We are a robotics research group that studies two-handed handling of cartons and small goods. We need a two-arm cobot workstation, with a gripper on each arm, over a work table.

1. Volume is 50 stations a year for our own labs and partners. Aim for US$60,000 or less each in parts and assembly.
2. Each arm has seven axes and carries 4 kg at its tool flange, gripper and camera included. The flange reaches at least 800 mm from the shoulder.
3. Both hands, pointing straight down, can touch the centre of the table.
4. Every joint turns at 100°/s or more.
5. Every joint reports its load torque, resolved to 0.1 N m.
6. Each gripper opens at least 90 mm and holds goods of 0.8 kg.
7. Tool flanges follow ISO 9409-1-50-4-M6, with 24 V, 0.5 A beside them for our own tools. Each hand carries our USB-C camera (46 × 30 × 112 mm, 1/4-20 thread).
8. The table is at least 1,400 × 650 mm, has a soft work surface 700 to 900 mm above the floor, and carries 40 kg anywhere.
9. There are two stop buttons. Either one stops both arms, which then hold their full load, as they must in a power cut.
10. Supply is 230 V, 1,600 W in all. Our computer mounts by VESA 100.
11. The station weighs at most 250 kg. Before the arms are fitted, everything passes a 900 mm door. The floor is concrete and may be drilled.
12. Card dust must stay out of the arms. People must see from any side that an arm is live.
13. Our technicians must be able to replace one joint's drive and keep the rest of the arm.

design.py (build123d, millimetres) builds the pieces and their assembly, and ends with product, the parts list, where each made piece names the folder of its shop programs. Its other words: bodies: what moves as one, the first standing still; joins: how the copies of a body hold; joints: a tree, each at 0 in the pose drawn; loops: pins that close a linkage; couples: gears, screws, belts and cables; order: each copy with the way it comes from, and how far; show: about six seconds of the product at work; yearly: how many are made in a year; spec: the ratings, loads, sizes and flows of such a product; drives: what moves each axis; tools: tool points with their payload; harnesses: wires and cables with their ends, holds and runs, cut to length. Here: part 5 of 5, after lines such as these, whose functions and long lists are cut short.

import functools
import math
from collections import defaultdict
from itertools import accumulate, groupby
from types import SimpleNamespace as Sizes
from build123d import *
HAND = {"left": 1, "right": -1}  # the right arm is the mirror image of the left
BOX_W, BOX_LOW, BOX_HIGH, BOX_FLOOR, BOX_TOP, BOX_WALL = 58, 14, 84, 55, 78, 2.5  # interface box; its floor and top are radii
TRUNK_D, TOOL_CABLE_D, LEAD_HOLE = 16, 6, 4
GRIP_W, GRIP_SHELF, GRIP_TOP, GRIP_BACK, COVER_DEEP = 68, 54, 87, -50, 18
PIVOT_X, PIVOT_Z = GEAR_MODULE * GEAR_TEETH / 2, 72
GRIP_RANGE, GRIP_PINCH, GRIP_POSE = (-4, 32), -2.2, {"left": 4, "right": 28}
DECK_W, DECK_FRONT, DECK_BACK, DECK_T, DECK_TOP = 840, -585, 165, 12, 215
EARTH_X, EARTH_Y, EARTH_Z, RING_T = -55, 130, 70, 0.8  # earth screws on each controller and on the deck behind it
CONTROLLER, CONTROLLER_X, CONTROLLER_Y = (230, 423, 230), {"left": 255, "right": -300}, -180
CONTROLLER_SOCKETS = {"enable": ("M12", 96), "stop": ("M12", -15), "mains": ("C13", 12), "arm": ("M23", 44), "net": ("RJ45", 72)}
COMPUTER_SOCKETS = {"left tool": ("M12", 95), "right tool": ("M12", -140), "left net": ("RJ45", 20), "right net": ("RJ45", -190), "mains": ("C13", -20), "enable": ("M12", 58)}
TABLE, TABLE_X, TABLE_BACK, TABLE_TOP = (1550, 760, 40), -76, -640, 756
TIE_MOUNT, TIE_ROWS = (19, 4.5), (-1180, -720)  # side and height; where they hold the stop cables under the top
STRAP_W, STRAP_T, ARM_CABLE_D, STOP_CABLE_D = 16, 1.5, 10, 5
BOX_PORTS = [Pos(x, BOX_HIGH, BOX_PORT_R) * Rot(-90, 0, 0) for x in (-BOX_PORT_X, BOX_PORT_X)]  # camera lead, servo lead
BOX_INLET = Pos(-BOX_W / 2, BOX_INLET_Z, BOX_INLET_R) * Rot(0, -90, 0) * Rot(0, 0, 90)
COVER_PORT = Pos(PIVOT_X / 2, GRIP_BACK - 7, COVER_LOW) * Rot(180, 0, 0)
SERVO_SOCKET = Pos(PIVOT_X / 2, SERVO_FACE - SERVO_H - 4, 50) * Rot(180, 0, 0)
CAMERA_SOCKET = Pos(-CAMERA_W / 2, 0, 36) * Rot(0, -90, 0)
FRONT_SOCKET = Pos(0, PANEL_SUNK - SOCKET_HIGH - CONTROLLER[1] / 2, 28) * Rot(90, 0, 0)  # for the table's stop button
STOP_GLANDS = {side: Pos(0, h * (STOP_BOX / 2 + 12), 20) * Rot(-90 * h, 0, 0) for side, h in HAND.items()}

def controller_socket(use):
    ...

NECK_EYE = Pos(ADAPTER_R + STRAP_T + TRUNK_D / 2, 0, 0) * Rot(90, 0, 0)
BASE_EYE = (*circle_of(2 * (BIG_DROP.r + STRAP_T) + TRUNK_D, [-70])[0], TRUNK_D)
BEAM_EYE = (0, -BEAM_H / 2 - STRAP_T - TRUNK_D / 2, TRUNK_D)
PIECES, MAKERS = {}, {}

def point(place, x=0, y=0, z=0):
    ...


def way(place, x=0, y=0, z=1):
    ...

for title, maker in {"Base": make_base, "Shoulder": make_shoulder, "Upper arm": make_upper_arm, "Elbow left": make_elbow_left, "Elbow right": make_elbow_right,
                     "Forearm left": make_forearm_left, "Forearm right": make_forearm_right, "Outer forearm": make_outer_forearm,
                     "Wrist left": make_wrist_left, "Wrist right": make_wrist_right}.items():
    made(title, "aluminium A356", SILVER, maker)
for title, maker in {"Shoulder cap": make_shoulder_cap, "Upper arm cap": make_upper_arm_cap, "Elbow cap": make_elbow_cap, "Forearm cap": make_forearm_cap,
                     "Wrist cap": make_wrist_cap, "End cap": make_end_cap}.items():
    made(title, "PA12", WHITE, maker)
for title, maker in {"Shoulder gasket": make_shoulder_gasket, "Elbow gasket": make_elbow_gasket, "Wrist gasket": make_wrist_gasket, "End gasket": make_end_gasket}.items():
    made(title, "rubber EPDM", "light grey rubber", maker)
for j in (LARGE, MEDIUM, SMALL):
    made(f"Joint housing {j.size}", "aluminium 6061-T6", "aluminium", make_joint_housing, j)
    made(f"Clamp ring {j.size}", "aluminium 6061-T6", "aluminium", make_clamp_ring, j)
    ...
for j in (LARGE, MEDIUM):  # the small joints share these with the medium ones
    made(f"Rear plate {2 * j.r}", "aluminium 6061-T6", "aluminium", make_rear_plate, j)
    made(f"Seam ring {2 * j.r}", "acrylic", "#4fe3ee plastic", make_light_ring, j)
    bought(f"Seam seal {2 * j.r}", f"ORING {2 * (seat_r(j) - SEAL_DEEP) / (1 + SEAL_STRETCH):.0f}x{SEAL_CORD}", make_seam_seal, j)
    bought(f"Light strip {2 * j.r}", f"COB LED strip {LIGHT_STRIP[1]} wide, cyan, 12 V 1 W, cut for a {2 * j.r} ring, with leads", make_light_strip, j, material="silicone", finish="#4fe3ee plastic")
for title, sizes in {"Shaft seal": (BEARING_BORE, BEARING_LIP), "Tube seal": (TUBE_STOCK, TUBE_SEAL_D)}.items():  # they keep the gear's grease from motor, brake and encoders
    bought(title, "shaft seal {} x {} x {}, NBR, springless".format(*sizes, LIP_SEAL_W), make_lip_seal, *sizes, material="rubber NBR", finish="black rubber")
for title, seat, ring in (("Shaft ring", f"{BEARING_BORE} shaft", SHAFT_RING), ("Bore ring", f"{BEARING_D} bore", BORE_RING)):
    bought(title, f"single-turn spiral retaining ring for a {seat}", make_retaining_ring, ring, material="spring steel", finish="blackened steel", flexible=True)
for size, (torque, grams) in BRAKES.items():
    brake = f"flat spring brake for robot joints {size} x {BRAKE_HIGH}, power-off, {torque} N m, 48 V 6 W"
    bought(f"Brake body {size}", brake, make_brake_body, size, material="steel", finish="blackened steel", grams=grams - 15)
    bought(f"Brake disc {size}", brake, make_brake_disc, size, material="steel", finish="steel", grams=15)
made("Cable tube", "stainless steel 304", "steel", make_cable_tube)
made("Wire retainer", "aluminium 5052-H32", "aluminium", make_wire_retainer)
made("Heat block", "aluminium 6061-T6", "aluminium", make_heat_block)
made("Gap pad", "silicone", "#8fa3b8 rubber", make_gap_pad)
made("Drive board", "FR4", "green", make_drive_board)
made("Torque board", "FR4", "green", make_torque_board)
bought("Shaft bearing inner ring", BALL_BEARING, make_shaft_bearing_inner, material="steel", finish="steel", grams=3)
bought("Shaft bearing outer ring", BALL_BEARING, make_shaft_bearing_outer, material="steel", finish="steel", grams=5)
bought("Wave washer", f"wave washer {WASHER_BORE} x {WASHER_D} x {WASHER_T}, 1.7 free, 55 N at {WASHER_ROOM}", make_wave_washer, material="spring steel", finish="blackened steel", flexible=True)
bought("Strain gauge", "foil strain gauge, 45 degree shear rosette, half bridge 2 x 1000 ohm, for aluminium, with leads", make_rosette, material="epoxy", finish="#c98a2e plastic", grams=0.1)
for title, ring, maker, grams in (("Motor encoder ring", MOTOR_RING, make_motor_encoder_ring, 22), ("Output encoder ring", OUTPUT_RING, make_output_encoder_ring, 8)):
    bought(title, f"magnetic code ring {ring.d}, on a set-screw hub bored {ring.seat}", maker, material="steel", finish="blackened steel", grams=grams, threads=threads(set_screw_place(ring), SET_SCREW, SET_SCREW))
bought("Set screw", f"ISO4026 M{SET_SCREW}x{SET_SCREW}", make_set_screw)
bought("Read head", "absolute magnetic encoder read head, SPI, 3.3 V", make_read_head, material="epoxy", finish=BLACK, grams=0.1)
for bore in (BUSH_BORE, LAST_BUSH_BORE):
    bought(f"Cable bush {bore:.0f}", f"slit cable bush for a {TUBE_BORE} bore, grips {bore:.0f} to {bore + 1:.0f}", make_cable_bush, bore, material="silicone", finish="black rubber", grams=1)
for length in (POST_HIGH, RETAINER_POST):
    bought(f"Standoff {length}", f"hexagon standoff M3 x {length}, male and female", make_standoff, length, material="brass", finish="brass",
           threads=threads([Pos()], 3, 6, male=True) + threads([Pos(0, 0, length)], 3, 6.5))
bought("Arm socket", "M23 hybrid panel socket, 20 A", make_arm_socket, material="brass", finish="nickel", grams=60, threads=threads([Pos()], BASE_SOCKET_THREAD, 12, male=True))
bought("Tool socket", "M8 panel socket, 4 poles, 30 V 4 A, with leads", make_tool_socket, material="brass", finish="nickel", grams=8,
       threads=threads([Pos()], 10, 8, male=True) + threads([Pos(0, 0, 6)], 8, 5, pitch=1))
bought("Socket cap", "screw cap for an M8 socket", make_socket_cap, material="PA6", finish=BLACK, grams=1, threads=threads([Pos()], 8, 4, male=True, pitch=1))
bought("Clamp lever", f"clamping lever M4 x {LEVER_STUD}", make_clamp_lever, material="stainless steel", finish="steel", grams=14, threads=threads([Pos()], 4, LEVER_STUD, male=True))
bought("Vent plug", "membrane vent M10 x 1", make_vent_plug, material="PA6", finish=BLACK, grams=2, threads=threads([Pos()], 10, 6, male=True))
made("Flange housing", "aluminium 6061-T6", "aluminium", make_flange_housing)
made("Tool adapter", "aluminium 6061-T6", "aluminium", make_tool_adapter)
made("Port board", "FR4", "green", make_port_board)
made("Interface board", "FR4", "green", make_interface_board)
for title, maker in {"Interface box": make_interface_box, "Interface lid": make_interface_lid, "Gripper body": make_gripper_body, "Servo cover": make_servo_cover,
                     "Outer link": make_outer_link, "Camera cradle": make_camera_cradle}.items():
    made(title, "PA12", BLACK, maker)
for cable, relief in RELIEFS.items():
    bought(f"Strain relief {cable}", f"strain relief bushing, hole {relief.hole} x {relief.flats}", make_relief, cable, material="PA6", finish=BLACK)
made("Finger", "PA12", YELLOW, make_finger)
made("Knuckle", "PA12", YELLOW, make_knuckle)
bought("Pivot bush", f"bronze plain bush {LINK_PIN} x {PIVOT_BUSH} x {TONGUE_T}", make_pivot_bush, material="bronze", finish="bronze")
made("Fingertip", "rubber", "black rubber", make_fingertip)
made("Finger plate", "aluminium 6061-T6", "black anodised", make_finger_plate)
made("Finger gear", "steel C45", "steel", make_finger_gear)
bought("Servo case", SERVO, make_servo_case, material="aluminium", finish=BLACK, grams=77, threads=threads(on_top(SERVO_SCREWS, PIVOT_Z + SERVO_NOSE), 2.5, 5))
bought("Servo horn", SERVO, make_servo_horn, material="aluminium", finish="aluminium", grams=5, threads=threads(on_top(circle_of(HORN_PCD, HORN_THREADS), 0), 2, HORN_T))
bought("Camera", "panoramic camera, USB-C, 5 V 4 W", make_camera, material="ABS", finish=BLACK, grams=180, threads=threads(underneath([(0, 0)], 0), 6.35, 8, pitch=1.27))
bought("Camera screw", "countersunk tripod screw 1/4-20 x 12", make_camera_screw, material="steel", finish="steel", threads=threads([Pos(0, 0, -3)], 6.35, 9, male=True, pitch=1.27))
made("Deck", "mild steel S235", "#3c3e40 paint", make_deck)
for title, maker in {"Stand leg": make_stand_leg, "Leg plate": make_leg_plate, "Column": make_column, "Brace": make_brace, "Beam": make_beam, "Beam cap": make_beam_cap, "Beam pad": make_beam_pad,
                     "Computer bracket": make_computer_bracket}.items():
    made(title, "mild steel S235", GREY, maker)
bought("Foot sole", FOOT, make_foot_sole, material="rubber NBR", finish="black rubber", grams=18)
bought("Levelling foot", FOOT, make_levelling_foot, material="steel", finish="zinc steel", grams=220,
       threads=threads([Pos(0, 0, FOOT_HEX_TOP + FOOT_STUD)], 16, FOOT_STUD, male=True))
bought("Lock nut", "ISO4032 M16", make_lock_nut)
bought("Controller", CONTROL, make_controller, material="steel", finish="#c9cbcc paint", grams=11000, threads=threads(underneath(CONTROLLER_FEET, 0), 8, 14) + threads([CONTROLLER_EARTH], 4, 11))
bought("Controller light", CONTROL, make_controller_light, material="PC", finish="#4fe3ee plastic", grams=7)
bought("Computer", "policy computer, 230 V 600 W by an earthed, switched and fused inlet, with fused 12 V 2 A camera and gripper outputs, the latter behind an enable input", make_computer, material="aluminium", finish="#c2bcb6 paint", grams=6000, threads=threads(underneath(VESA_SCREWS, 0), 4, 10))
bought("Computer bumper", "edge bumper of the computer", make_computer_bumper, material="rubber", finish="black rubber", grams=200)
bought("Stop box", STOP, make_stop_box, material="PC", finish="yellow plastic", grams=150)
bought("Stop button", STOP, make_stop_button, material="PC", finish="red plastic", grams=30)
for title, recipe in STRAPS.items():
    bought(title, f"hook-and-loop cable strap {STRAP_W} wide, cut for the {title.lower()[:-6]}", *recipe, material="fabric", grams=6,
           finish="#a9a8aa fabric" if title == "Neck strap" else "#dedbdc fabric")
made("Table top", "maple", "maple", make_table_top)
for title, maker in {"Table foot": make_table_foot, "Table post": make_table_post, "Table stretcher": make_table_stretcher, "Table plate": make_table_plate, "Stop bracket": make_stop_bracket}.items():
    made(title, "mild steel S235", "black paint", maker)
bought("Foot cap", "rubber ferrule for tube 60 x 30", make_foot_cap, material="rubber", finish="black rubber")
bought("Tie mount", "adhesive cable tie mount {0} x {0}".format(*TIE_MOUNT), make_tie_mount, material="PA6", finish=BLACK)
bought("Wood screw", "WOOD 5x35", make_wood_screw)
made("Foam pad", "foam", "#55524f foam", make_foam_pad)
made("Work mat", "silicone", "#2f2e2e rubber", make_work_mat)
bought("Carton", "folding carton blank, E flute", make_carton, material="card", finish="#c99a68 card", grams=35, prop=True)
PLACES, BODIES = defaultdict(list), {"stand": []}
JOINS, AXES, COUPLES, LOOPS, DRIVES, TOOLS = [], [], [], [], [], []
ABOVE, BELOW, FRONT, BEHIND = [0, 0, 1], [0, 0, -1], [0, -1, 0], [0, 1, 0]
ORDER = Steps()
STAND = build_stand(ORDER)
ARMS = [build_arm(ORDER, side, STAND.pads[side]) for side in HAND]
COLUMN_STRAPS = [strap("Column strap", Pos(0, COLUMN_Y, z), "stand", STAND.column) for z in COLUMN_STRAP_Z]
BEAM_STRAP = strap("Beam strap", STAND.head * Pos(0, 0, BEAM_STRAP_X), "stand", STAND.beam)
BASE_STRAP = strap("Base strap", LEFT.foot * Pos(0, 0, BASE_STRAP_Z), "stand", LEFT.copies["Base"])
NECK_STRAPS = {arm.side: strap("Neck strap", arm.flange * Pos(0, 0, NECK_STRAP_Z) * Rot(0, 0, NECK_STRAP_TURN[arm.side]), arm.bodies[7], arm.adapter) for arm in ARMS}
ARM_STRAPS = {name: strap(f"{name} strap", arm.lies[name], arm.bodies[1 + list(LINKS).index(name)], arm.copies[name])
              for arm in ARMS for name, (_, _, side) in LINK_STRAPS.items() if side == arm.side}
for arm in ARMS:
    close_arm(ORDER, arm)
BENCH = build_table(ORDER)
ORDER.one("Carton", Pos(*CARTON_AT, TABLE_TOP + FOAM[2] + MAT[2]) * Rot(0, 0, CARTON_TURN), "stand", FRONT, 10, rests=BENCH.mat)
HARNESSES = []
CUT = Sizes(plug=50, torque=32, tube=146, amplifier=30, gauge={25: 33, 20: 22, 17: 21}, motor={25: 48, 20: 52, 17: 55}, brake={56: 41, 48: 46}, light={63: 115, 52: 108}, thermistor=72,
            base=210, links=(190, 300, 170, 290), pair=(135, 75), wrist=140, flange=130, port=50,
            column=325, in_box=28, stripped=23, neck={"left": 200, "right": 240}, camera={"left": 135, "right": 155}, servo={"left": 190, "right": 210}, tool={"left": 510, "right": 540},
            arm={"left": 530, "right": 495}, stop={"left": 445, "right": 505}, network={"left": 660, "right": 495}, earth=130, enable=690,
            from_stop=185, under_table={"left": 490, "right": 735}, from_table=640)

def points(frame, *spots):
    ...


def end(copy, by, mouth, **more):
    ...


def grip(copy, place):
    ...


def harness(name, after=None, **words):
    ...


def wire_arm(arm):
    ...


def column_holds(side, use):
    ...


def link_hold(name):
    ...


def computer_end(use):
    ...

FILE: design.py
def wire_tool(arm):
    side, h, g, inlet = arm.side, HAND[arm.side], arm.gripper, arm.saddle * BOX_INLET
    neck = NECK_STRAPS[side]
    holds = {**column_holds(side, "tool"), "neck": grip(neck.name, neck.place * NECK_EYE), "inlet": grip(arm.reliefs[0], inlet)}
    column = ["computer", CUT.tool[side], [COMPUTER_SOCKETS[side + " tool"][1] + 25 * h, 190, 590], [h * 85, 190, 510], [h * 45, 150, 590], [h * 50, 110, 690], "low", CUT.column, "high"]
    if side == "left":
        holds |= {"base": grip(BASE_STRAP.name, BASE_STRAP.place * Pos(*BASE_EYE[:2], 0)), "elbow": link_hold("Elbow")}
        sleeved = [*column, 705, [90, 120, 1250], [200, 150, 1340], [290, 80, 1335], [275, -30, 1320], "base", 850, [300, -230, 1310], [380, -330, 1300], [440, -440, 1360], "elbow", 1190, *LEFT_LOOP, "neck"]
    else:
        holds |= {"beam": grip(BEAM_STRAP.name, BEAM_STRAP.place * Pos(*BEAM_EYE[:2], 0)), "upper": link_hold("Upper arm"), "fore": link_hold("Forearm")}
        sleeved = [*column, 325, [-52, 80, 1300], "beam", 950, *RIGHT_LOOPS[0], "upper", 620, *RIGHT_LOOPS[1], "fore", 870, *RIGHT_LOOPS[2], "neck"]
    bare = ["neck", CUT.neck[side], point(neck.place, 44, 38, 0), *points(arm.flange, (25, 56, 85), (0, 64, 80), (-55, 66, 70)), "inlet"]
    cores = list(zip(("GND", "+12V", "DATA+", "DATA-", "CAMERA_12V", "D-", "D+", "CAMERA_GND"), ("blue", "brown", "yellow", "grey", "red", "white", "green", "black"), (1.2, 1.2, 0.05, 0.05, 0.4, 0.02, 0.02, 0.4)))
    usb = [("VBUS", "red", 0.8), *cores[5:7], ("CAMERA_GND", "black", 0.8)]
    harness(f"{side} tool cable", holds=holds, runs=[{"via": sleeved, "cover": "white conduit 12"}, bare, ["inlet", 13, "strip"], ["strip", CUT.stripped, "board"]], after=list(ARM_STRAPS.values())[-1].name,
            ends={"computer": {**computer_end(side + " tool"), "by": "M12 8"}, "board": {"board": arm.board, "ref": "J1", "fitted_in_place": True},
                  "strip": {"by": "strip", "body": arm.bodies[7], "at": point(inlet, 0, 0, -13), "along": way(inlet, z=-1)}},
            cables=[{"kind": "8x0.34 screened twisted-pair robot cable, one pair of 90 ohm", "d": TOOL_CABLE_D, "from": "computer", "to": "strip", "cores": [[net, str(k), str(k), colour, amps] for k, (net, colour, amps) in enumerate(cores, 1)]}],
            wires=[[net, f"strip.{k}", f"board.{k}", f"AWG24 {colour}", amps] for k, (net, colour, amps) in enumerate(cores, 1)])
    camera_port, servo_port = (grip(relief, arm.saddle * port * Pos(0, 0, -BOX_WALL / 2)) for relief, port in zip(arm.reliefs[1:], BOX_PORTS))
    harness(f"{side} camera lead", arm.last, ends={"board": {"board": arm.board, "ref": "J2", "fitted_in_place": True}, "camera": end(g.camera, "USB-C", g.lens * CAMERA_SOCKET)},
            holds={"wall": camera_port}, runs=[["board", CUT.in_box, "wall", CUT.camera[side], *points(g.palm, (-76 * h, 10 + 14 * h, 5), (-78 * h, 50, 38)), "camera"]],
            cables=[{"kind": "4x0.14 USB cable", "d": LEAD_HOLE, "from": "board", "to": "camera", "cores": [[net, str(k), str(k), colour, amps] for k, (net, colour, amps) in enumerate(usb, 1)]}])
    harness(f"{side} servo lead", arm.last, ends={"board": {"board": arm.board, "ref": "J3", "fitted_in_place": True}, "servo": end(g.servo, "JST EH 4", g.palm * SERVO_SOCKET)},
            holds={"wall": servo_port}, runs=[["board", CUT.in_box, "wall", CUT.servo[side], *points(g.palm, (-66 * h, -8 - 14 * h, -2), (-52 * h, -45, 2), (-22 * h, -60, -16), (PIVOT_X / 2, GRIP_BACK - 7, 8)), point(g.palm * COVER_PORT), "servo"]],
            cables=[{"kind": "4x0.22 twisted-pair cable", "d": LEAD_HOLE, "from": "board", "to": "servo",
                     "cores": [[net.replace("+12", "SERVO_12"), str(k), str(k), colour, amps] for k, (net, colour, amps) in enumerate(cores[:4], 1)]}])


def mains_cord(name, socket, length):
    x = socket["at"][0]
    harness(name, ends={"unit": socket, "wall": {"by": "open", "at": [x, DECK_BACK + 300, 4], "out": FRONT}}, runs=[["unit", length, [x, DECK_BACK + 30, 330], [x, DECK_BACK + 60, 80], [x, DECK_BACK + 180, 4], "wall"]],
            cables=[{"kind": "3x1.0 mains cord", "d": 7, "from": "unit", "to": "wall", "amps": 2.5}])


def two_channels(name, to):
    cores = [[name + net, str(k), str(k), colour, 0.05] for k, (net, colour) in enumerate((("_A", "brown"), ("_A_BACK", "white"), ("_B", "blue"), ("_B_BACK", "black")), 1)]
    return [{"kind": "4x0.34 cable", "d": STOP_CABLE_D, "from": "controller", "to": to, "cores": cores}]


def wire_controller(arm):
    side, h = arm.side, HAND[arm.side]
    case = Pos(CONTROLLER_X[side], CONTROLLER_Y, DECK_TOP)
    socket = {use: end(STAND.controllers[side], kind, case * controller_socket(use)) for use, (kind, _) in CONTROLLER_SOCKETS.items()}
    x = {use: socket[use]["at"][0] for use in socket}
    harness(f"{side} arm cable", ends={"controller": socket["arm"], "base": end(arm.socket, "M23", arm.inlet * Pos(0, 0, 22))}, holds=column_holds(side, "arm"),
            runs=[["controller", CUT.arm[side], [x["arm"], 150, 470], [x["arm"] - 40 * h, 100, 550], [h * 110, 50, 640], "low", CUT.column, "high", 420, [h * 45, 20, 1200], [h * 8, -40, 1360], "base"]],
            cables=[{"kind": "hybrid robot cable, 48 V, earth and a screened CAN pair", "d": ARM_CABLE_D, "from": "controller", "to": "base", "amps": 9}])
    harness(f"{side} stop cable", ends={"controller": {**socket["stop"], "by": "M12 4"}, "button": end(STAND.stop.name, "lead", STAND.stop.place * STOP_GLANDS[side])}, holds=column_holds(side, "stop"),
            runs=[["controller", CUT.stop[side], [x["stop"], 110, 450], [h * 130, 108, 590], "low", CUT.column, "high", 135, [h * 75, 130, 1150], "button"]],
            cables=two_channels("STOP", "button"))
    gland = BENCH.stop.place * STOP_GLANDS[side]
    holds = {name: {"tie": mount, "at": point(place, z=TIE_MOUNT[1] + STOP_CABLE_D / 2), "along": BEHIND} for name, (mount, place) in zip(("front", "back"), BENCH.ties[side])}
    harness(f"{side} table stop cable", ends={"controller": end(STAND.controllers[side], "M12 4", case * FRONT_SOCKET), "button": end(BENCH.stop.name, "lead", gland)},
            holds=holds, cables=two_channels("TABLE_STOP", "button"),
            runs=[["button", CUT.from_stop, "front", CUT.under_table[side], "back", CUT.from_table, [CONTROLLER_X[side], TABLE_BACK, 600], [CONTROLLER_X[side], DECK_FRONT, 290], "controller"]])
    if side == "left":
        enable = {**computer_end("enable"), "by": "M12 4", "keyed": "B-coded"}
        harness("gripper enable", ends={"controller": {**socket["enable"], "by": "M12 4", "keyed": "B-coded"}, "computer": enable}, cables=two_channels("ENABLE", "computer"),
                runs=[["controller", CUT.enable, [x["enable"], 170, 405], [160, 270, 410], [enable["at"][0], 200, 560], "computer"]])
    net = computer_end(side + " net")
    harness(f"{side} network", ends={"controller": socket["net"], "computer": net}, runs=[["controller", CUT.network[side], [x["net"], 150, 415], [(x["net"] + net["at"][0]) / 2, 235, 440], [net["at"][0], 215, 580], "computer"]],
            cables=[{"kind": "Cat6", "d": 5.5, "from": "controller", "to": "computer", "amps": 0.05}])
    mains_cord(f"{side} mains cord", socket["mains"], 690)
    rings = {name: {"on": screw, "by": "ring M4", "at": point(face), "out": out, "row": way(face)} for name, (screw, face), out in zip(("case", "deck"), STAND.earths[side], (BELOW, FRONT))}
    harness(f"{side} earth", ends=rings, runs=[["case", CUT.earth, [CONTROLLER_X[side] + EARTH_X, 50, DECK_TOP + 12], "deck"]],
            wires=[["PE", "case.1", "deck.1", "2.5 mm2 green-yellow"]])


# where the sleeved tool cables hang
LEFT_LOOP = [[575, -565, 1235], [545, -525, 1100], [475, -560, 950], [400, -630, 870], [325, -735, 870], [235, -810, 920]]
RIGHT_LOOPS = [[[-165, 60, 1330], [-150, -60, 1280], [-185, -120, 1200], [-240, -180, 1190], [-270, -260, 1260], [-265, -360, 1360]], [[-400, -385, 1295], [-430, -350, 1230], [-410, -310, 1130], [-450, -280, 1090], [-515, -310, 1130], [-510, -372, 1158]],
               [[-405, -445, 1070], [-360, -465, 970], [-290, -530, 860], [-235, -660, 920]]]
for arm in ARMS:
    wire_arm(arm)
    wire_tool(arm)
    wire_controller(arm)
mains_cord("computer mains cord", computer_end("mains"), 910)


def reach(seconds, **arms):
    return {"move": {f"{side} {axis}": angle for side, angles in arms.items() for axis, angle in zip([*(f"J{k}" for k in range(1, 8)), "finger"], angles)}, "seconds": seconds}


SHUT = {side: GRIP_PINCH - GRIP_POSE[side] for side in HAND}
SHOW = [{"light": True, "seconds": 0.3},
        reach(1.3, left=(31, -4, -20, 17, -15, 21, -11, 26), right=(18, 6, -2, 15, 4, 22, -11, 0)),
        reach(1.2, left=(11, -18, -4, 0, -25, 21, -9, 14), right=(6, 0, 8, 8, 6, 32, -8, -12)),
        {"move": {f"{side} finger": SHUT[side] for side in HAND}, "seconds": 0.6},
        reach(1.7, left=(-2, 16, -2, 4, 29, 19, 37, SHUT["left"]), right=(-2, 22, -10, 0, 10, -15, 28, SHUT["right"])),
        reach(1.2, left=[0] * 8, right=[0] * 8)]

product = {
    "name": "Two-arm cobot workstation",
    "yearly": 50,
    "pieces": PIECES,
    "bodies": BODIES,
    "joins": JOINS,
    "joints": AXES,
    "couples": COUPLES,
    "loops": LOOPS,
    "drives": DRIVES,
    "tools": TOOLS,
    "order": ORDER,
    "harnesses": HARNESSES,
    "show": SHOW,
    # two arms of 20 kg and two controllers of 11 kg; the rest is an estimate: stand 110 kg, table 45 kg, computer and tools 8 kg
    "spec": {"grams": 225000, "volts": 230, "watts": 1560, "mates": [["Flange housing-1", "PCD 50"], ["Flange housing-2", "PCD 50"], ["Computer bracket-1", "VESA 100"]]},
}

if __name__ == "__main__":
    shapes = {name: make() for name, make in MAKERS.items()}
    assembly = Compound(children=[
        *[place * shapes["Base"] for place in PLACES["Base"]],  # Base
        *[place * shapes["Shoulder"] for place in PLACES["Shoulder"]],  # Shoulder
        *[place * shapes["Upper arm"] for place in PLACES["Upper arm"]],  # Upper arm
        *[place * shapes["Elbow left"] for place in PLACES["Elbow left"]],  # Elbow left
        *[place * shapes["Elbow right"] for place in PLACES["Elbow right"]],  # Elbow right
        *[place * shapes["Forearm left"] for place in PLACES["Forearm left"]],  # Forearm left
        *[place * shapes["Forearm right"] for place in PLACES["Forearm right"]],  # Forearm right
        *[place * shapes["Outer forearm"] for place in PLACES["Outer forearm"]],  # Outer forearm
        *[place * shapes["Wrist left"] for place in PLACES["Wrist left"]],  # Wrist left
        *[place * shapes["Wrist right"] for place in PLACES["Wrist right"]],  # Wrist right
        *[place * shapes["Shoulder cap"] for place in PLACES["Shoulder cap"]],  # Shoulder cap
        *[place * shapes["Upper arm cap"] for place in PLACES["Upper arm cap"]],  # Upper arm cap
        *[place * shapes["Elbow cap"] for place in PLACES["Elbow cap"]],  # Elbow cap
        *[place * shapes["Forearm cap"] for place in PLACES["Forearm cap"]],  # Forearm cap
        *[place * shapes["Wrist cap"] for place in PLACES["Wrist cap"]],  # Wrist cap
        *[place * shapes["End cap"] for place in PLACES["End cap"]],  # End cap
        *[place * shapes["Shoulder gasket"] for place in PLACES["Shoulder gasket"]],  # Shoulder gasket
        *[place * shapes["Elbow gasket"] for place in PLACES["Elbow gasket"]],  # Elbow gasket
        *[place * shapes["Wrist gasket"] for place in PLACES["Wrist gasket"]],  # Wrist gasket
        *[place * shapes["End gasket"] for place in PLACES["End gasket"]],  # End gasket
        *[place * shapes["Joint housing 25"] for place in PLACES["Joint housing 25"]],  # Joint housing 25
        *[place * shapes["Clamp ring 25"] for place in PLACES["Clamp ring 25"]],  # Clamp ring 25
        *[place * shapes["Output hub 25"] for place in PLACES["Output hub 25"]],  # Output hub 25
        *[place * shapes["Torque disc 25"] for place in PLACES["Torque disc 25"]],  # Torque disc 25
        *[place * shapes["Disc membrane 25"] for place in PLACES["Disc membrane 25"]],  # Disc membrane 25
        *[place * shapes["Motor shaft 25"] for place in PLACES["Motor shaft 25"]],  # Motor shaft 25
        *[place * shapes["Circular spline 25"] for place in PLACES["Circular spline 25"]],  # Circular spline 25
        *[place * shapes["Flexspline 25"] for place in PLACES["Flexspline 25"]],  # Flexspline 25
        *[place * shapes["Wave generator 25"] for place in PLACES["Wave generator 25"]],  # Wave generator 25
        *[place * shapes["Roller bearing outer ring 25"] for place in PLACES["Roller bearing outer ring 25"]],  # Roller bearing outer ring 25
        *[place * shapes["Roller bearing inner ring 25"] for place in PLACES["Roller bearing inner ring 25"]],  # Roller bearing inner ring 25
        *[place * shapes["Stator 25"] for place in PLACES["Stator 25"]],  # Stator 25
        *[place * shapes["Rotor 25"] for place in PLACES["Rotor 25"]],  # Rotor 25
        *[place * shapes["Output seal 25"] for place in PLACES["Output seal 25"]],  # Output seal 25
        *[place * shapes["Friction shim 25"] for place in PLACES["Friction shim 25"]],  # Friction shim 25
        *[place * shapes["Joint housing 20"] for place in PLACES["Joint housing 20"]],  # Joint housing 20
        *[place * shapes["Clamp ring 20"] for place in PLACES["Clamp ring 20"]],  # Clamp ring 20
        *[place * shapes["Output hub 20"] for place in PLACES["Output hub 20"]],  # Output hub 20
        *[place * shapes["Torque disc 20"] for place in PLACES["Torque disc 20"]],  # Torque disc 20
        *[place * shapes["Disc membrane 20"] for place in PLACES["Disc membrane 20"]],  # Disc membrane 20
        *[place * shapes["Motor shaft 20"] for place in PLACES["Motor shaft 20"]],  # Motor shaft 20
        *[place * shapes["Circular spline 20"] for place in PLACES["Circular spline 20"]],  # Circular spline 20
        *[place * shapes["Flexspline 20"] for place in PLACES["Flexspline 20"]],  # Flexspline 20
        *[place * shapes["Wave generator 20"] for place in PLACES["Wave generator 20"]],  # Wave generator 20
        *[place * shapes["Roller bearing outer ring 20"] for place in PLACES["Roller bearing outer ring 20"]],  # Roller bearing outer ring 20
        *[place * shapes["Roller bearing inner ring 20"] for place in PLACES["Roller bearing inner ring 20"]],  # Roller bearing inner ring 20
        *[place * shapes["Stator 20"] for place in PLACES["Stator 20"]],  # Stator 20
        *[place * shapes["Rotor 20"] for place in PLACES["Rotor 20"]],  # Rotor 20
        *[place * shapes["Output seal 20"] for place in PLACES["Output seal 20"]],  # Output seal 20
        *[place * shapes["Friction shim 20"] for place in PLACES["Friction shim 20"]],  # Friction shim 20
        *[place * shapes["Joint housing 17"] for place in PLACES["Joint housing 17"]],  # Joint housing 17
        *[place * shapes["Clamp ring 17"] for place in PLACES["Clamp ring 17"]],  # Clamp ring 17
        *[place * shapes["Output hub 17"] for place in PLACES["Output hub 17"]],  # Output hub 17
        *[place * shapes["Torque disc 17"] for place in PLACES["Torque disc 17"]],  # Torque disc 17
        *[place * shapes["Disc membrane 17"] for place in PLACES["Disc membrane 17"]],  # Disc membrane 17
        *[place * shapes["Motor shaft 17"] for place in PLACES["Motor shaft 17"]],  # Motor shaft 17
        *[place * shapes["Circular spline 17"] for place in PLACES["Circular spline 17"]],  # Circular spline 17
        *[place * shapes["Flexspline 17"] for place in PLACES["Flexspline 17"]],  # Flexspline 17
        *[place * shapes["Wave generator 17"] for place in PLACES["Wave generator 17"]],  # Wave generator 17
        *[place * shapes["Roller bearing outer ring 17"] for place in PLACES["Roller bearing outer ring 17"]],  # Roller bearing outer ring 17
        *[place * shapes["Roller bearing inner ring 17"] for place in PLACES["Roller bearing inner ring 17"]],  # Roller bearing inner ring 17
        *[place * shapes["Stator 17"] for place in PLACES["Stator 17"]],  # Stator 17
        *[place * shapes["Rotor 17"] for place in PLACES["Rotor 17"]],  # Rotor 17
        *[place * shapes["Output seal 17"] for place in PLACES["Output seal 17"]],  # Output seal 17
        *[place * shapes["Friction shim 17"] for place in PLACES["Friction shim 17"]],  # Friction shim 17
        *[place * shapes["Rear plate 126"] for place in PLACES["Rear plate 126"]],  # Rear plate 126
        *[place * shapes["Seam ring 126"] for place in PLACES["Seam ring 126"]],  # Seam ring 126
        *[place * shapes["Seam seal 126"] for place in PLACES["Seam seal 126"]],  # Seam seal 126
        *[place * shapes["Light strip 126"] for place in PLACES["Light strip 126"]],  # Light strip 126
        *[place * shapes["Rear plate 104"] for place in PLACES["Rear plate 104"]],  # Rear plate 104
        *[place * shapes["Seam ring 104"] for place in PLACES["Seam ring 104"]],  # Seam ring 104
        *[place * shapes["Seam seal 104"] for place in PLACES["Seam seal 104"]],  # Seam seal 104
        *[place * shapes["Light strip 104"] for place in PLACES["Light strip 104"]],  # Light strip 104
        *[place * shapes["Shaft seal"] for place in PLACES["Shaft seal"]],  # Shaft seal
        *[place * shapes["Tube seal"] for place in PLACES["Tube seal"]],  # Tube seal
        *[place * shapes["Shaft ring"] for place in PLACES["Shaft ring"]],  # Shaft ring
        *[place * shapes["Bore ring"] for place in PLACES["Bore ring"]],  # Bore ring
        *[place * shapes["Brake body 56"] for place in PLACES["Brake body 56"]],  # Brake body 56
        *[place * shapes["Brake disc 56"] for place in PLACES["Brake disc 56"]],  # Brake disc 56
        *[place * shapes["Brake body 48"] for place in PLACES["Brake body 48"]],  # Brake body 48
        *[place * shapes["Brake disc 48"] for place in PLACES["Brake disc 48"]],  # Brake disc 48
        *[place * shapes["Cable tube"] for place in PLACES["Cable tube"]],  # Cable tube
        *[place * shapes["Wire retainer"] for place in PLACES["Wire retainer"]],  # Wire retainer
        *[place * shapes["Heat block"] for place in PLACES["Heat block"]],  # Heat block
        *[place * shapes["Gap pad"] for place in PLACES["Gap pad"]],  # Gap pad
        *[place * shapes["Drive board"] for place in PLACES["Drive board"]],  # Drive board
        *[place * shapes["Torque board"] for place in PLACES["Torque board"]],  # Torque board
        *[place * shapes["Shaft bearing inner ring"] for place in PLACES["Shaft bearing inner ring"]],  # Shaft bearing inner ring
        *[place * shapes["Shaft bearing outer ring"] for place in PLACES["Shaft bearing outer ring"]],  # Shaft bearing outer ring
        *[place * shapes["Wave washer"] for place in PLACES["Wave washer"]],  # Wave washer
        *[place * shapes["Strain gauge"] for place in PLACES["Strain gauge"]],  # Strain gauge
        *[place * shapes["Motor encoder ring"] for place in PLACES["Motor encoder ring"]],  # Motor encoder ring
        *[place * shapes["Output encoder ring"] for place in PLACES["Output encoder ring"]],  # Output encoder ring
        *[place * shapes["Set screw"] for place in PLACES["Set screw"]],  # Set screw
        *[place * shapes["Read head"] for place in PLACES["Read head"]],  # Read head
        *[place * shapes["Cable bush 4"] for place in PLACES["Cable bush 4"]],  # Cable bush 4
        *[place * shapes["Cable bush 2"] for place in PLACES["Cable bush 2"]],  # Cable bush 2
        *[place * shapes["Standoff 21"] for place in PLACES["Standoff 21"]],  # Standoff 21
        *[place * shapes["Standoff 8"] for place in PLACES["Standoff 8"]],  # Standoff 8
        *[place * shapes["Arm socket"] for place in PLACES["Arm socket"]],  # Arm socket
        *[place * shapes["Tool socket"] for place in PLACES["Tool socket"]],  # Tool socket
        *[place * shapes["Socket cap"] for place in PLACES["Socket cap"]],  # Socket cap
        *[place * shapes["Clamp lever"] for place in PLACES["Clamp lever"]],  # Clamp lever
        *[place * shapes["Vent plug"] for place in PLACES["Vent plug"]],  # Vent plug
        *[place * shapes["Flange housing"] for place in PLACES["Flange housing"]],  # Flange housing
        *[place * shapes["Tool adapter"] for place in PLACES["Tool adapter"]],  # Tool adapter
        *[place * shapes["Port board"] for place in PLACES["Port board"]],  # Port board
        *[place * shapes["Interface board"] for place in PLACES["Interface board"]],  # Interface board
        *[place * shapes["Interface box"] for place in PLACES["Interface box"]],  # Interface box
        *[place * shapes["Interface lid"] for place in PLACES["Interface lid"]],  # Interface lid
        *[place * shapes["Gripper body"] for place in PLACES["Gripper body"]],  # Gripper body
        *[place * shapes["Servo cover"] for place in PLACES["Servo cover"]],  # Servo cover
        *[place * shapes["Outer link"] for place in PLACES["Outer link"]],  # Outer link
        *[place * shapes["Camera cradle"] for place in PLACES["Camera cradle"]],  # Camera cradle
        *[place * shapes["Strain relief 4"] for place in PLACES["Strain relief 4"]],  # Strain relief 4
        *[place * shapes["Strain relief 6"] for place in PLACES["Strain relief 6"]],  # Strain relief 6
        *[place * shapes["Finger"] for place in PLACES["Finger"]],  # Finger
        *[place * shapes["Knuckle"] for place in PLACES["Knuckle"]],  # Knuckle
        *[place * shapes["Pivot bush"] for place in PLACES["Pivot bush"]],  # Pivot bush
        *[place * shapes["Fingertip"] for place in PLACES["Fingertip"]],  # Fingertip
        *[place * shapes["Finger plate"] for place in PLACES["Finger plate"]],  # Finger plate
        *[place * shapes["Finger gear"] for place in PLACES["Finger gear"]],  # Finger gear
        *[place * shapes["Servo case"] for place in PLACES["Servo case"]],  # Servo case
        *[place * shapes["Servo horn"] for place in PLACES["Servo horn"]],  # Servo horn
        *[place * shapes["Camera"] for place in PLACES["Camera"]],  # Camera
        *[place * shapes["Camera screw"] for place in PLACES["Camera screw"]],  # Camera screw
        *[place * shapes["Deck"] for place in PLACES["Deck"]],  # Deck
        *[place * shapes["Stand leg"] for place in PLACES["Stand leg"]],  # Stand leg
        *[place * shapes["Leg plate"] for place in PLACES["Leg plate"]],  # Leg plate
        *[place * shapes["Column"] for place in PLACES["Column"]],  # Column
        *[place * shapes["Brace"] for place in PLACES["Brace"]],  # Brace
        *[place * shapes["Beam"] for place in PLACES["Beam"]],  # Beam
        *[place * shapes["Beam cap"] for place in PLACES["Beam cap"]],  # Beam cap
        *[place * shapes["Beam pad"] for place in PLACES["Beam pad"]],  # Beam pad
        *[place * shapes["Computer bracket"] for place in PLACES["Computer bracket"]],  # Computer bracket
        *[place * shapes["Foot sole"] for place in PLACES["Foot sole"]],  # Foot sole
        *[place * shapes["Levelling foot"] for place in PLACES["Levelling foot"]],  # Levelling foot
        *[place * shapes["Lock nut"] for place in PLACES["Lock nut"]],  # Lock nut
        *[place * shapes["Controller"] for place in PLACES["Controller"]],  # Controller
        *[place * shapes["Controller light"] for place in PLACES["Controller light"]],  # Controller light
        *[place * shapes["Computer"] for place in PLACES["Computer"]],  # Computer
        *[place * shapes["Computer bumper"] for place in PLACES["Computer bumper"]],  # Computer bumper
        *[place * shapes["Stop box"] for place in PLACES["Stop box"]],  # Stop box
        *[place * shapes["Stop button"] for place in PLACES["Stop button"]],  # Stop button
        *[place * shapes["Base strap"] for place in PLACES["Base strap"]],  # Base strap
        *[place * shapes["Beam strap"] for place in PLACES["Beam strap"]],  # Beam strap
        *[place * shapes["Column strap"] for place in PLACES["Column strap"]],  # Column strap
        *[place * shapes["Neck strap"] for place in PLACES["Neck strap"]],  # Neck strap
        *[place * shapes["Upper arm strap"] for place in PLACES["Upper arm strap"]],  # Upper arm strap
        *[place * shapes["Elbow strap"] for place in PLACES["Elbow strap"]],  # Elbow strap
        *[place * shapes["Forearm strap"] for place in PLACES["Forearm strap"]],  # Forearm strap
        *[place * shapes["Table top"] for place in PLACES["Table top"]],  # Table top
        *[place * shapes["Table foot"] for place in PLACES["Table foot"]],  # Table foot
        *[place * shapes["Table post"] for place in PLACES["Table post"]],  # Table post
        *[place * shapes["Table stretcher"] for place in PLACES["Table stretcher"]],  # Table stretcher
        *[place * shapes["Table plate"] for place in PLACES["Table plate"]],  # Table plate
        *[place * shapes["Stop bracket"] for place in PLACES["Stop bracket"]],  # Stop bracket
        *[place * shapes["Foot cap"] for place in PLACES["Foot cap"]],  # Foot cap
        *[place * shapes["Tie mount"] for place in PLACES["Tie mount"]],  # Tie mount
        *[place * shapes["Wood screw"] for place in PLACES["Wood screw"]],  # Wood screw
        *[place * shapes["Foam pad"] for place in PLACES["Foam pad"]],  # Foam pad
        *[place * shapes["Work mat"] for place in PLACES["Work mat"]],  # Work mat
        *[place * shapes["Carton"] for place in PLACES["Carton"]],  # Carton
        *[place * shapes["Button screw M8x25"] for place in PLACES["Button screw M8x25"]],  # Button screw M8x25
        *[place * shapes["Cap screw M8x25"] for place in PLACES["Cap screw M8x25"]],  # Cap screw M8x25
        *[place * shapes["Cap screw M4x10"] for place in PLACES["Cap screw M4x10"]],  # Cap screw M4x10
        *[place * shapes["Cap screw M4x12"] for place in PLACES["Cap screw M4x12"]],  # Cap screw M4x12
        *[place * shapes["Dowel 8x20"] for place in PLACES["Dowel 8x20"]],  # Dowel 8x20
        *[place * shapes["Cap screw M8x30"] for place in PLACES["Cap screw M8x30"]],  # Cap screw M8x30
        *[place * shapes["Sunk screw M3x10"] for place in PLACES["Sunk screw M3x10"]],  # Sunk screw M3x10
        *[place * shapes["Cap screw M3x16"] for place in PLACES["Cap screw M3x16"]],  # Cap screw M3x16
        *[place * shapes["Cap screw M4x16"] for place in PLACES["Cap screw M4x16"]],  # Cap screw M4x16
        *[place * shapes["Dowel 4x12"] for place in PLACES["Dowel 4x12"]],  # Dowel 4x12
        *[place * shapes["Cap screw M3x12"] for place in PLACES["Cap screw M3x12"]],  # Cap screw M3x12
        *[place * shapes["Button screw M3x6"] for place in PLACES["Button screw M3x6"]],  # Button screw M3x6
        *[place * shapes["Sunk screw M4x10"] for place in PLACES["Sunk screw M4x10"]],  # Sunk screw M4x10
        *[place * shapes["Dowel 3x14"] for place in PLACES["Dowel 3x14"]],  # Dowel 3x14
        *[place * shapes["Dowel 3x10"] for place in PLACES["Dowel 3x10"]],  # Dowel 3x10
        *[place * shapes["Cap screw M3x10"] for place in PLACES["Cap screw M3x10"]],  # Cap screw M3x10
        *[place * shapes["Dowel 3x12"] for place in PLACES["Dowel 3x12"]],  # Dowel 3x12
        *[place * shapes["Dowel 6x16"] for place in PLACES["Dowel 6x16"]],  # Dowel 6x16
        *[place * shapes["Cap screw M6x16"] for place in PLACES["Cap screw M6x16"]],  # Cap screw M6x16
        *[place * shapes["Insert M4"] for place in PLACES["Insert M4"]],  # Insert M4
        *[place * shapes["Insert M3"] for place in PLACES["Insert M3"]],  # Insert M3
        *[place * shapes["Cap screw M2.5x8"] for place in PLACES["Cap screw M2.5x8"]],  # Cap screw M2.5x8
        *[place * shapes["Dowel 4x14"] for place in PLACES["Dowel 4x14"]],  # Dowel 4x14
        *[place * shapes["Cap screw M2x12"] for place in PLACES["Cap screw M2x12"]],  # Cap screw M2x12
        *[place * shapes["Dowel 3x18"] for place in PLACES["Dowel 3x18"]],  # Dowel 3x18
        *[place * shapes["Dowel 4x30"] for place in PLACES["Dowel 4x30"]],  # Dowel 4x30
        *[place * shapes["Dowel 4x22"] for place in PLACES["Dowel 4x22"]],  # Dowel 4x22
        *[place * shapes["Dowel 3x24"] for place in PLACES["Dowel 3x24"]],  # Dowel 3x24
        *[place * shapes["Button screw M4x12"] for place in PLACES["Button screw M4x12"]],  # Button screw M4x12
        *[place * shapes["Sunk screw M4x16"] for place in PLACES["Sunk screw M4x16"]],  # Sunk screw M4x16
        *[place * shapes["Button screw M3x8"] for place in PLACES["Button screw M3x8"]],  # Button screw M3x8
        *[place * shapes["Button screw M3x10"] for place in PLACES["Button screw M3x10"]],  # Button screw M3x10
    ])
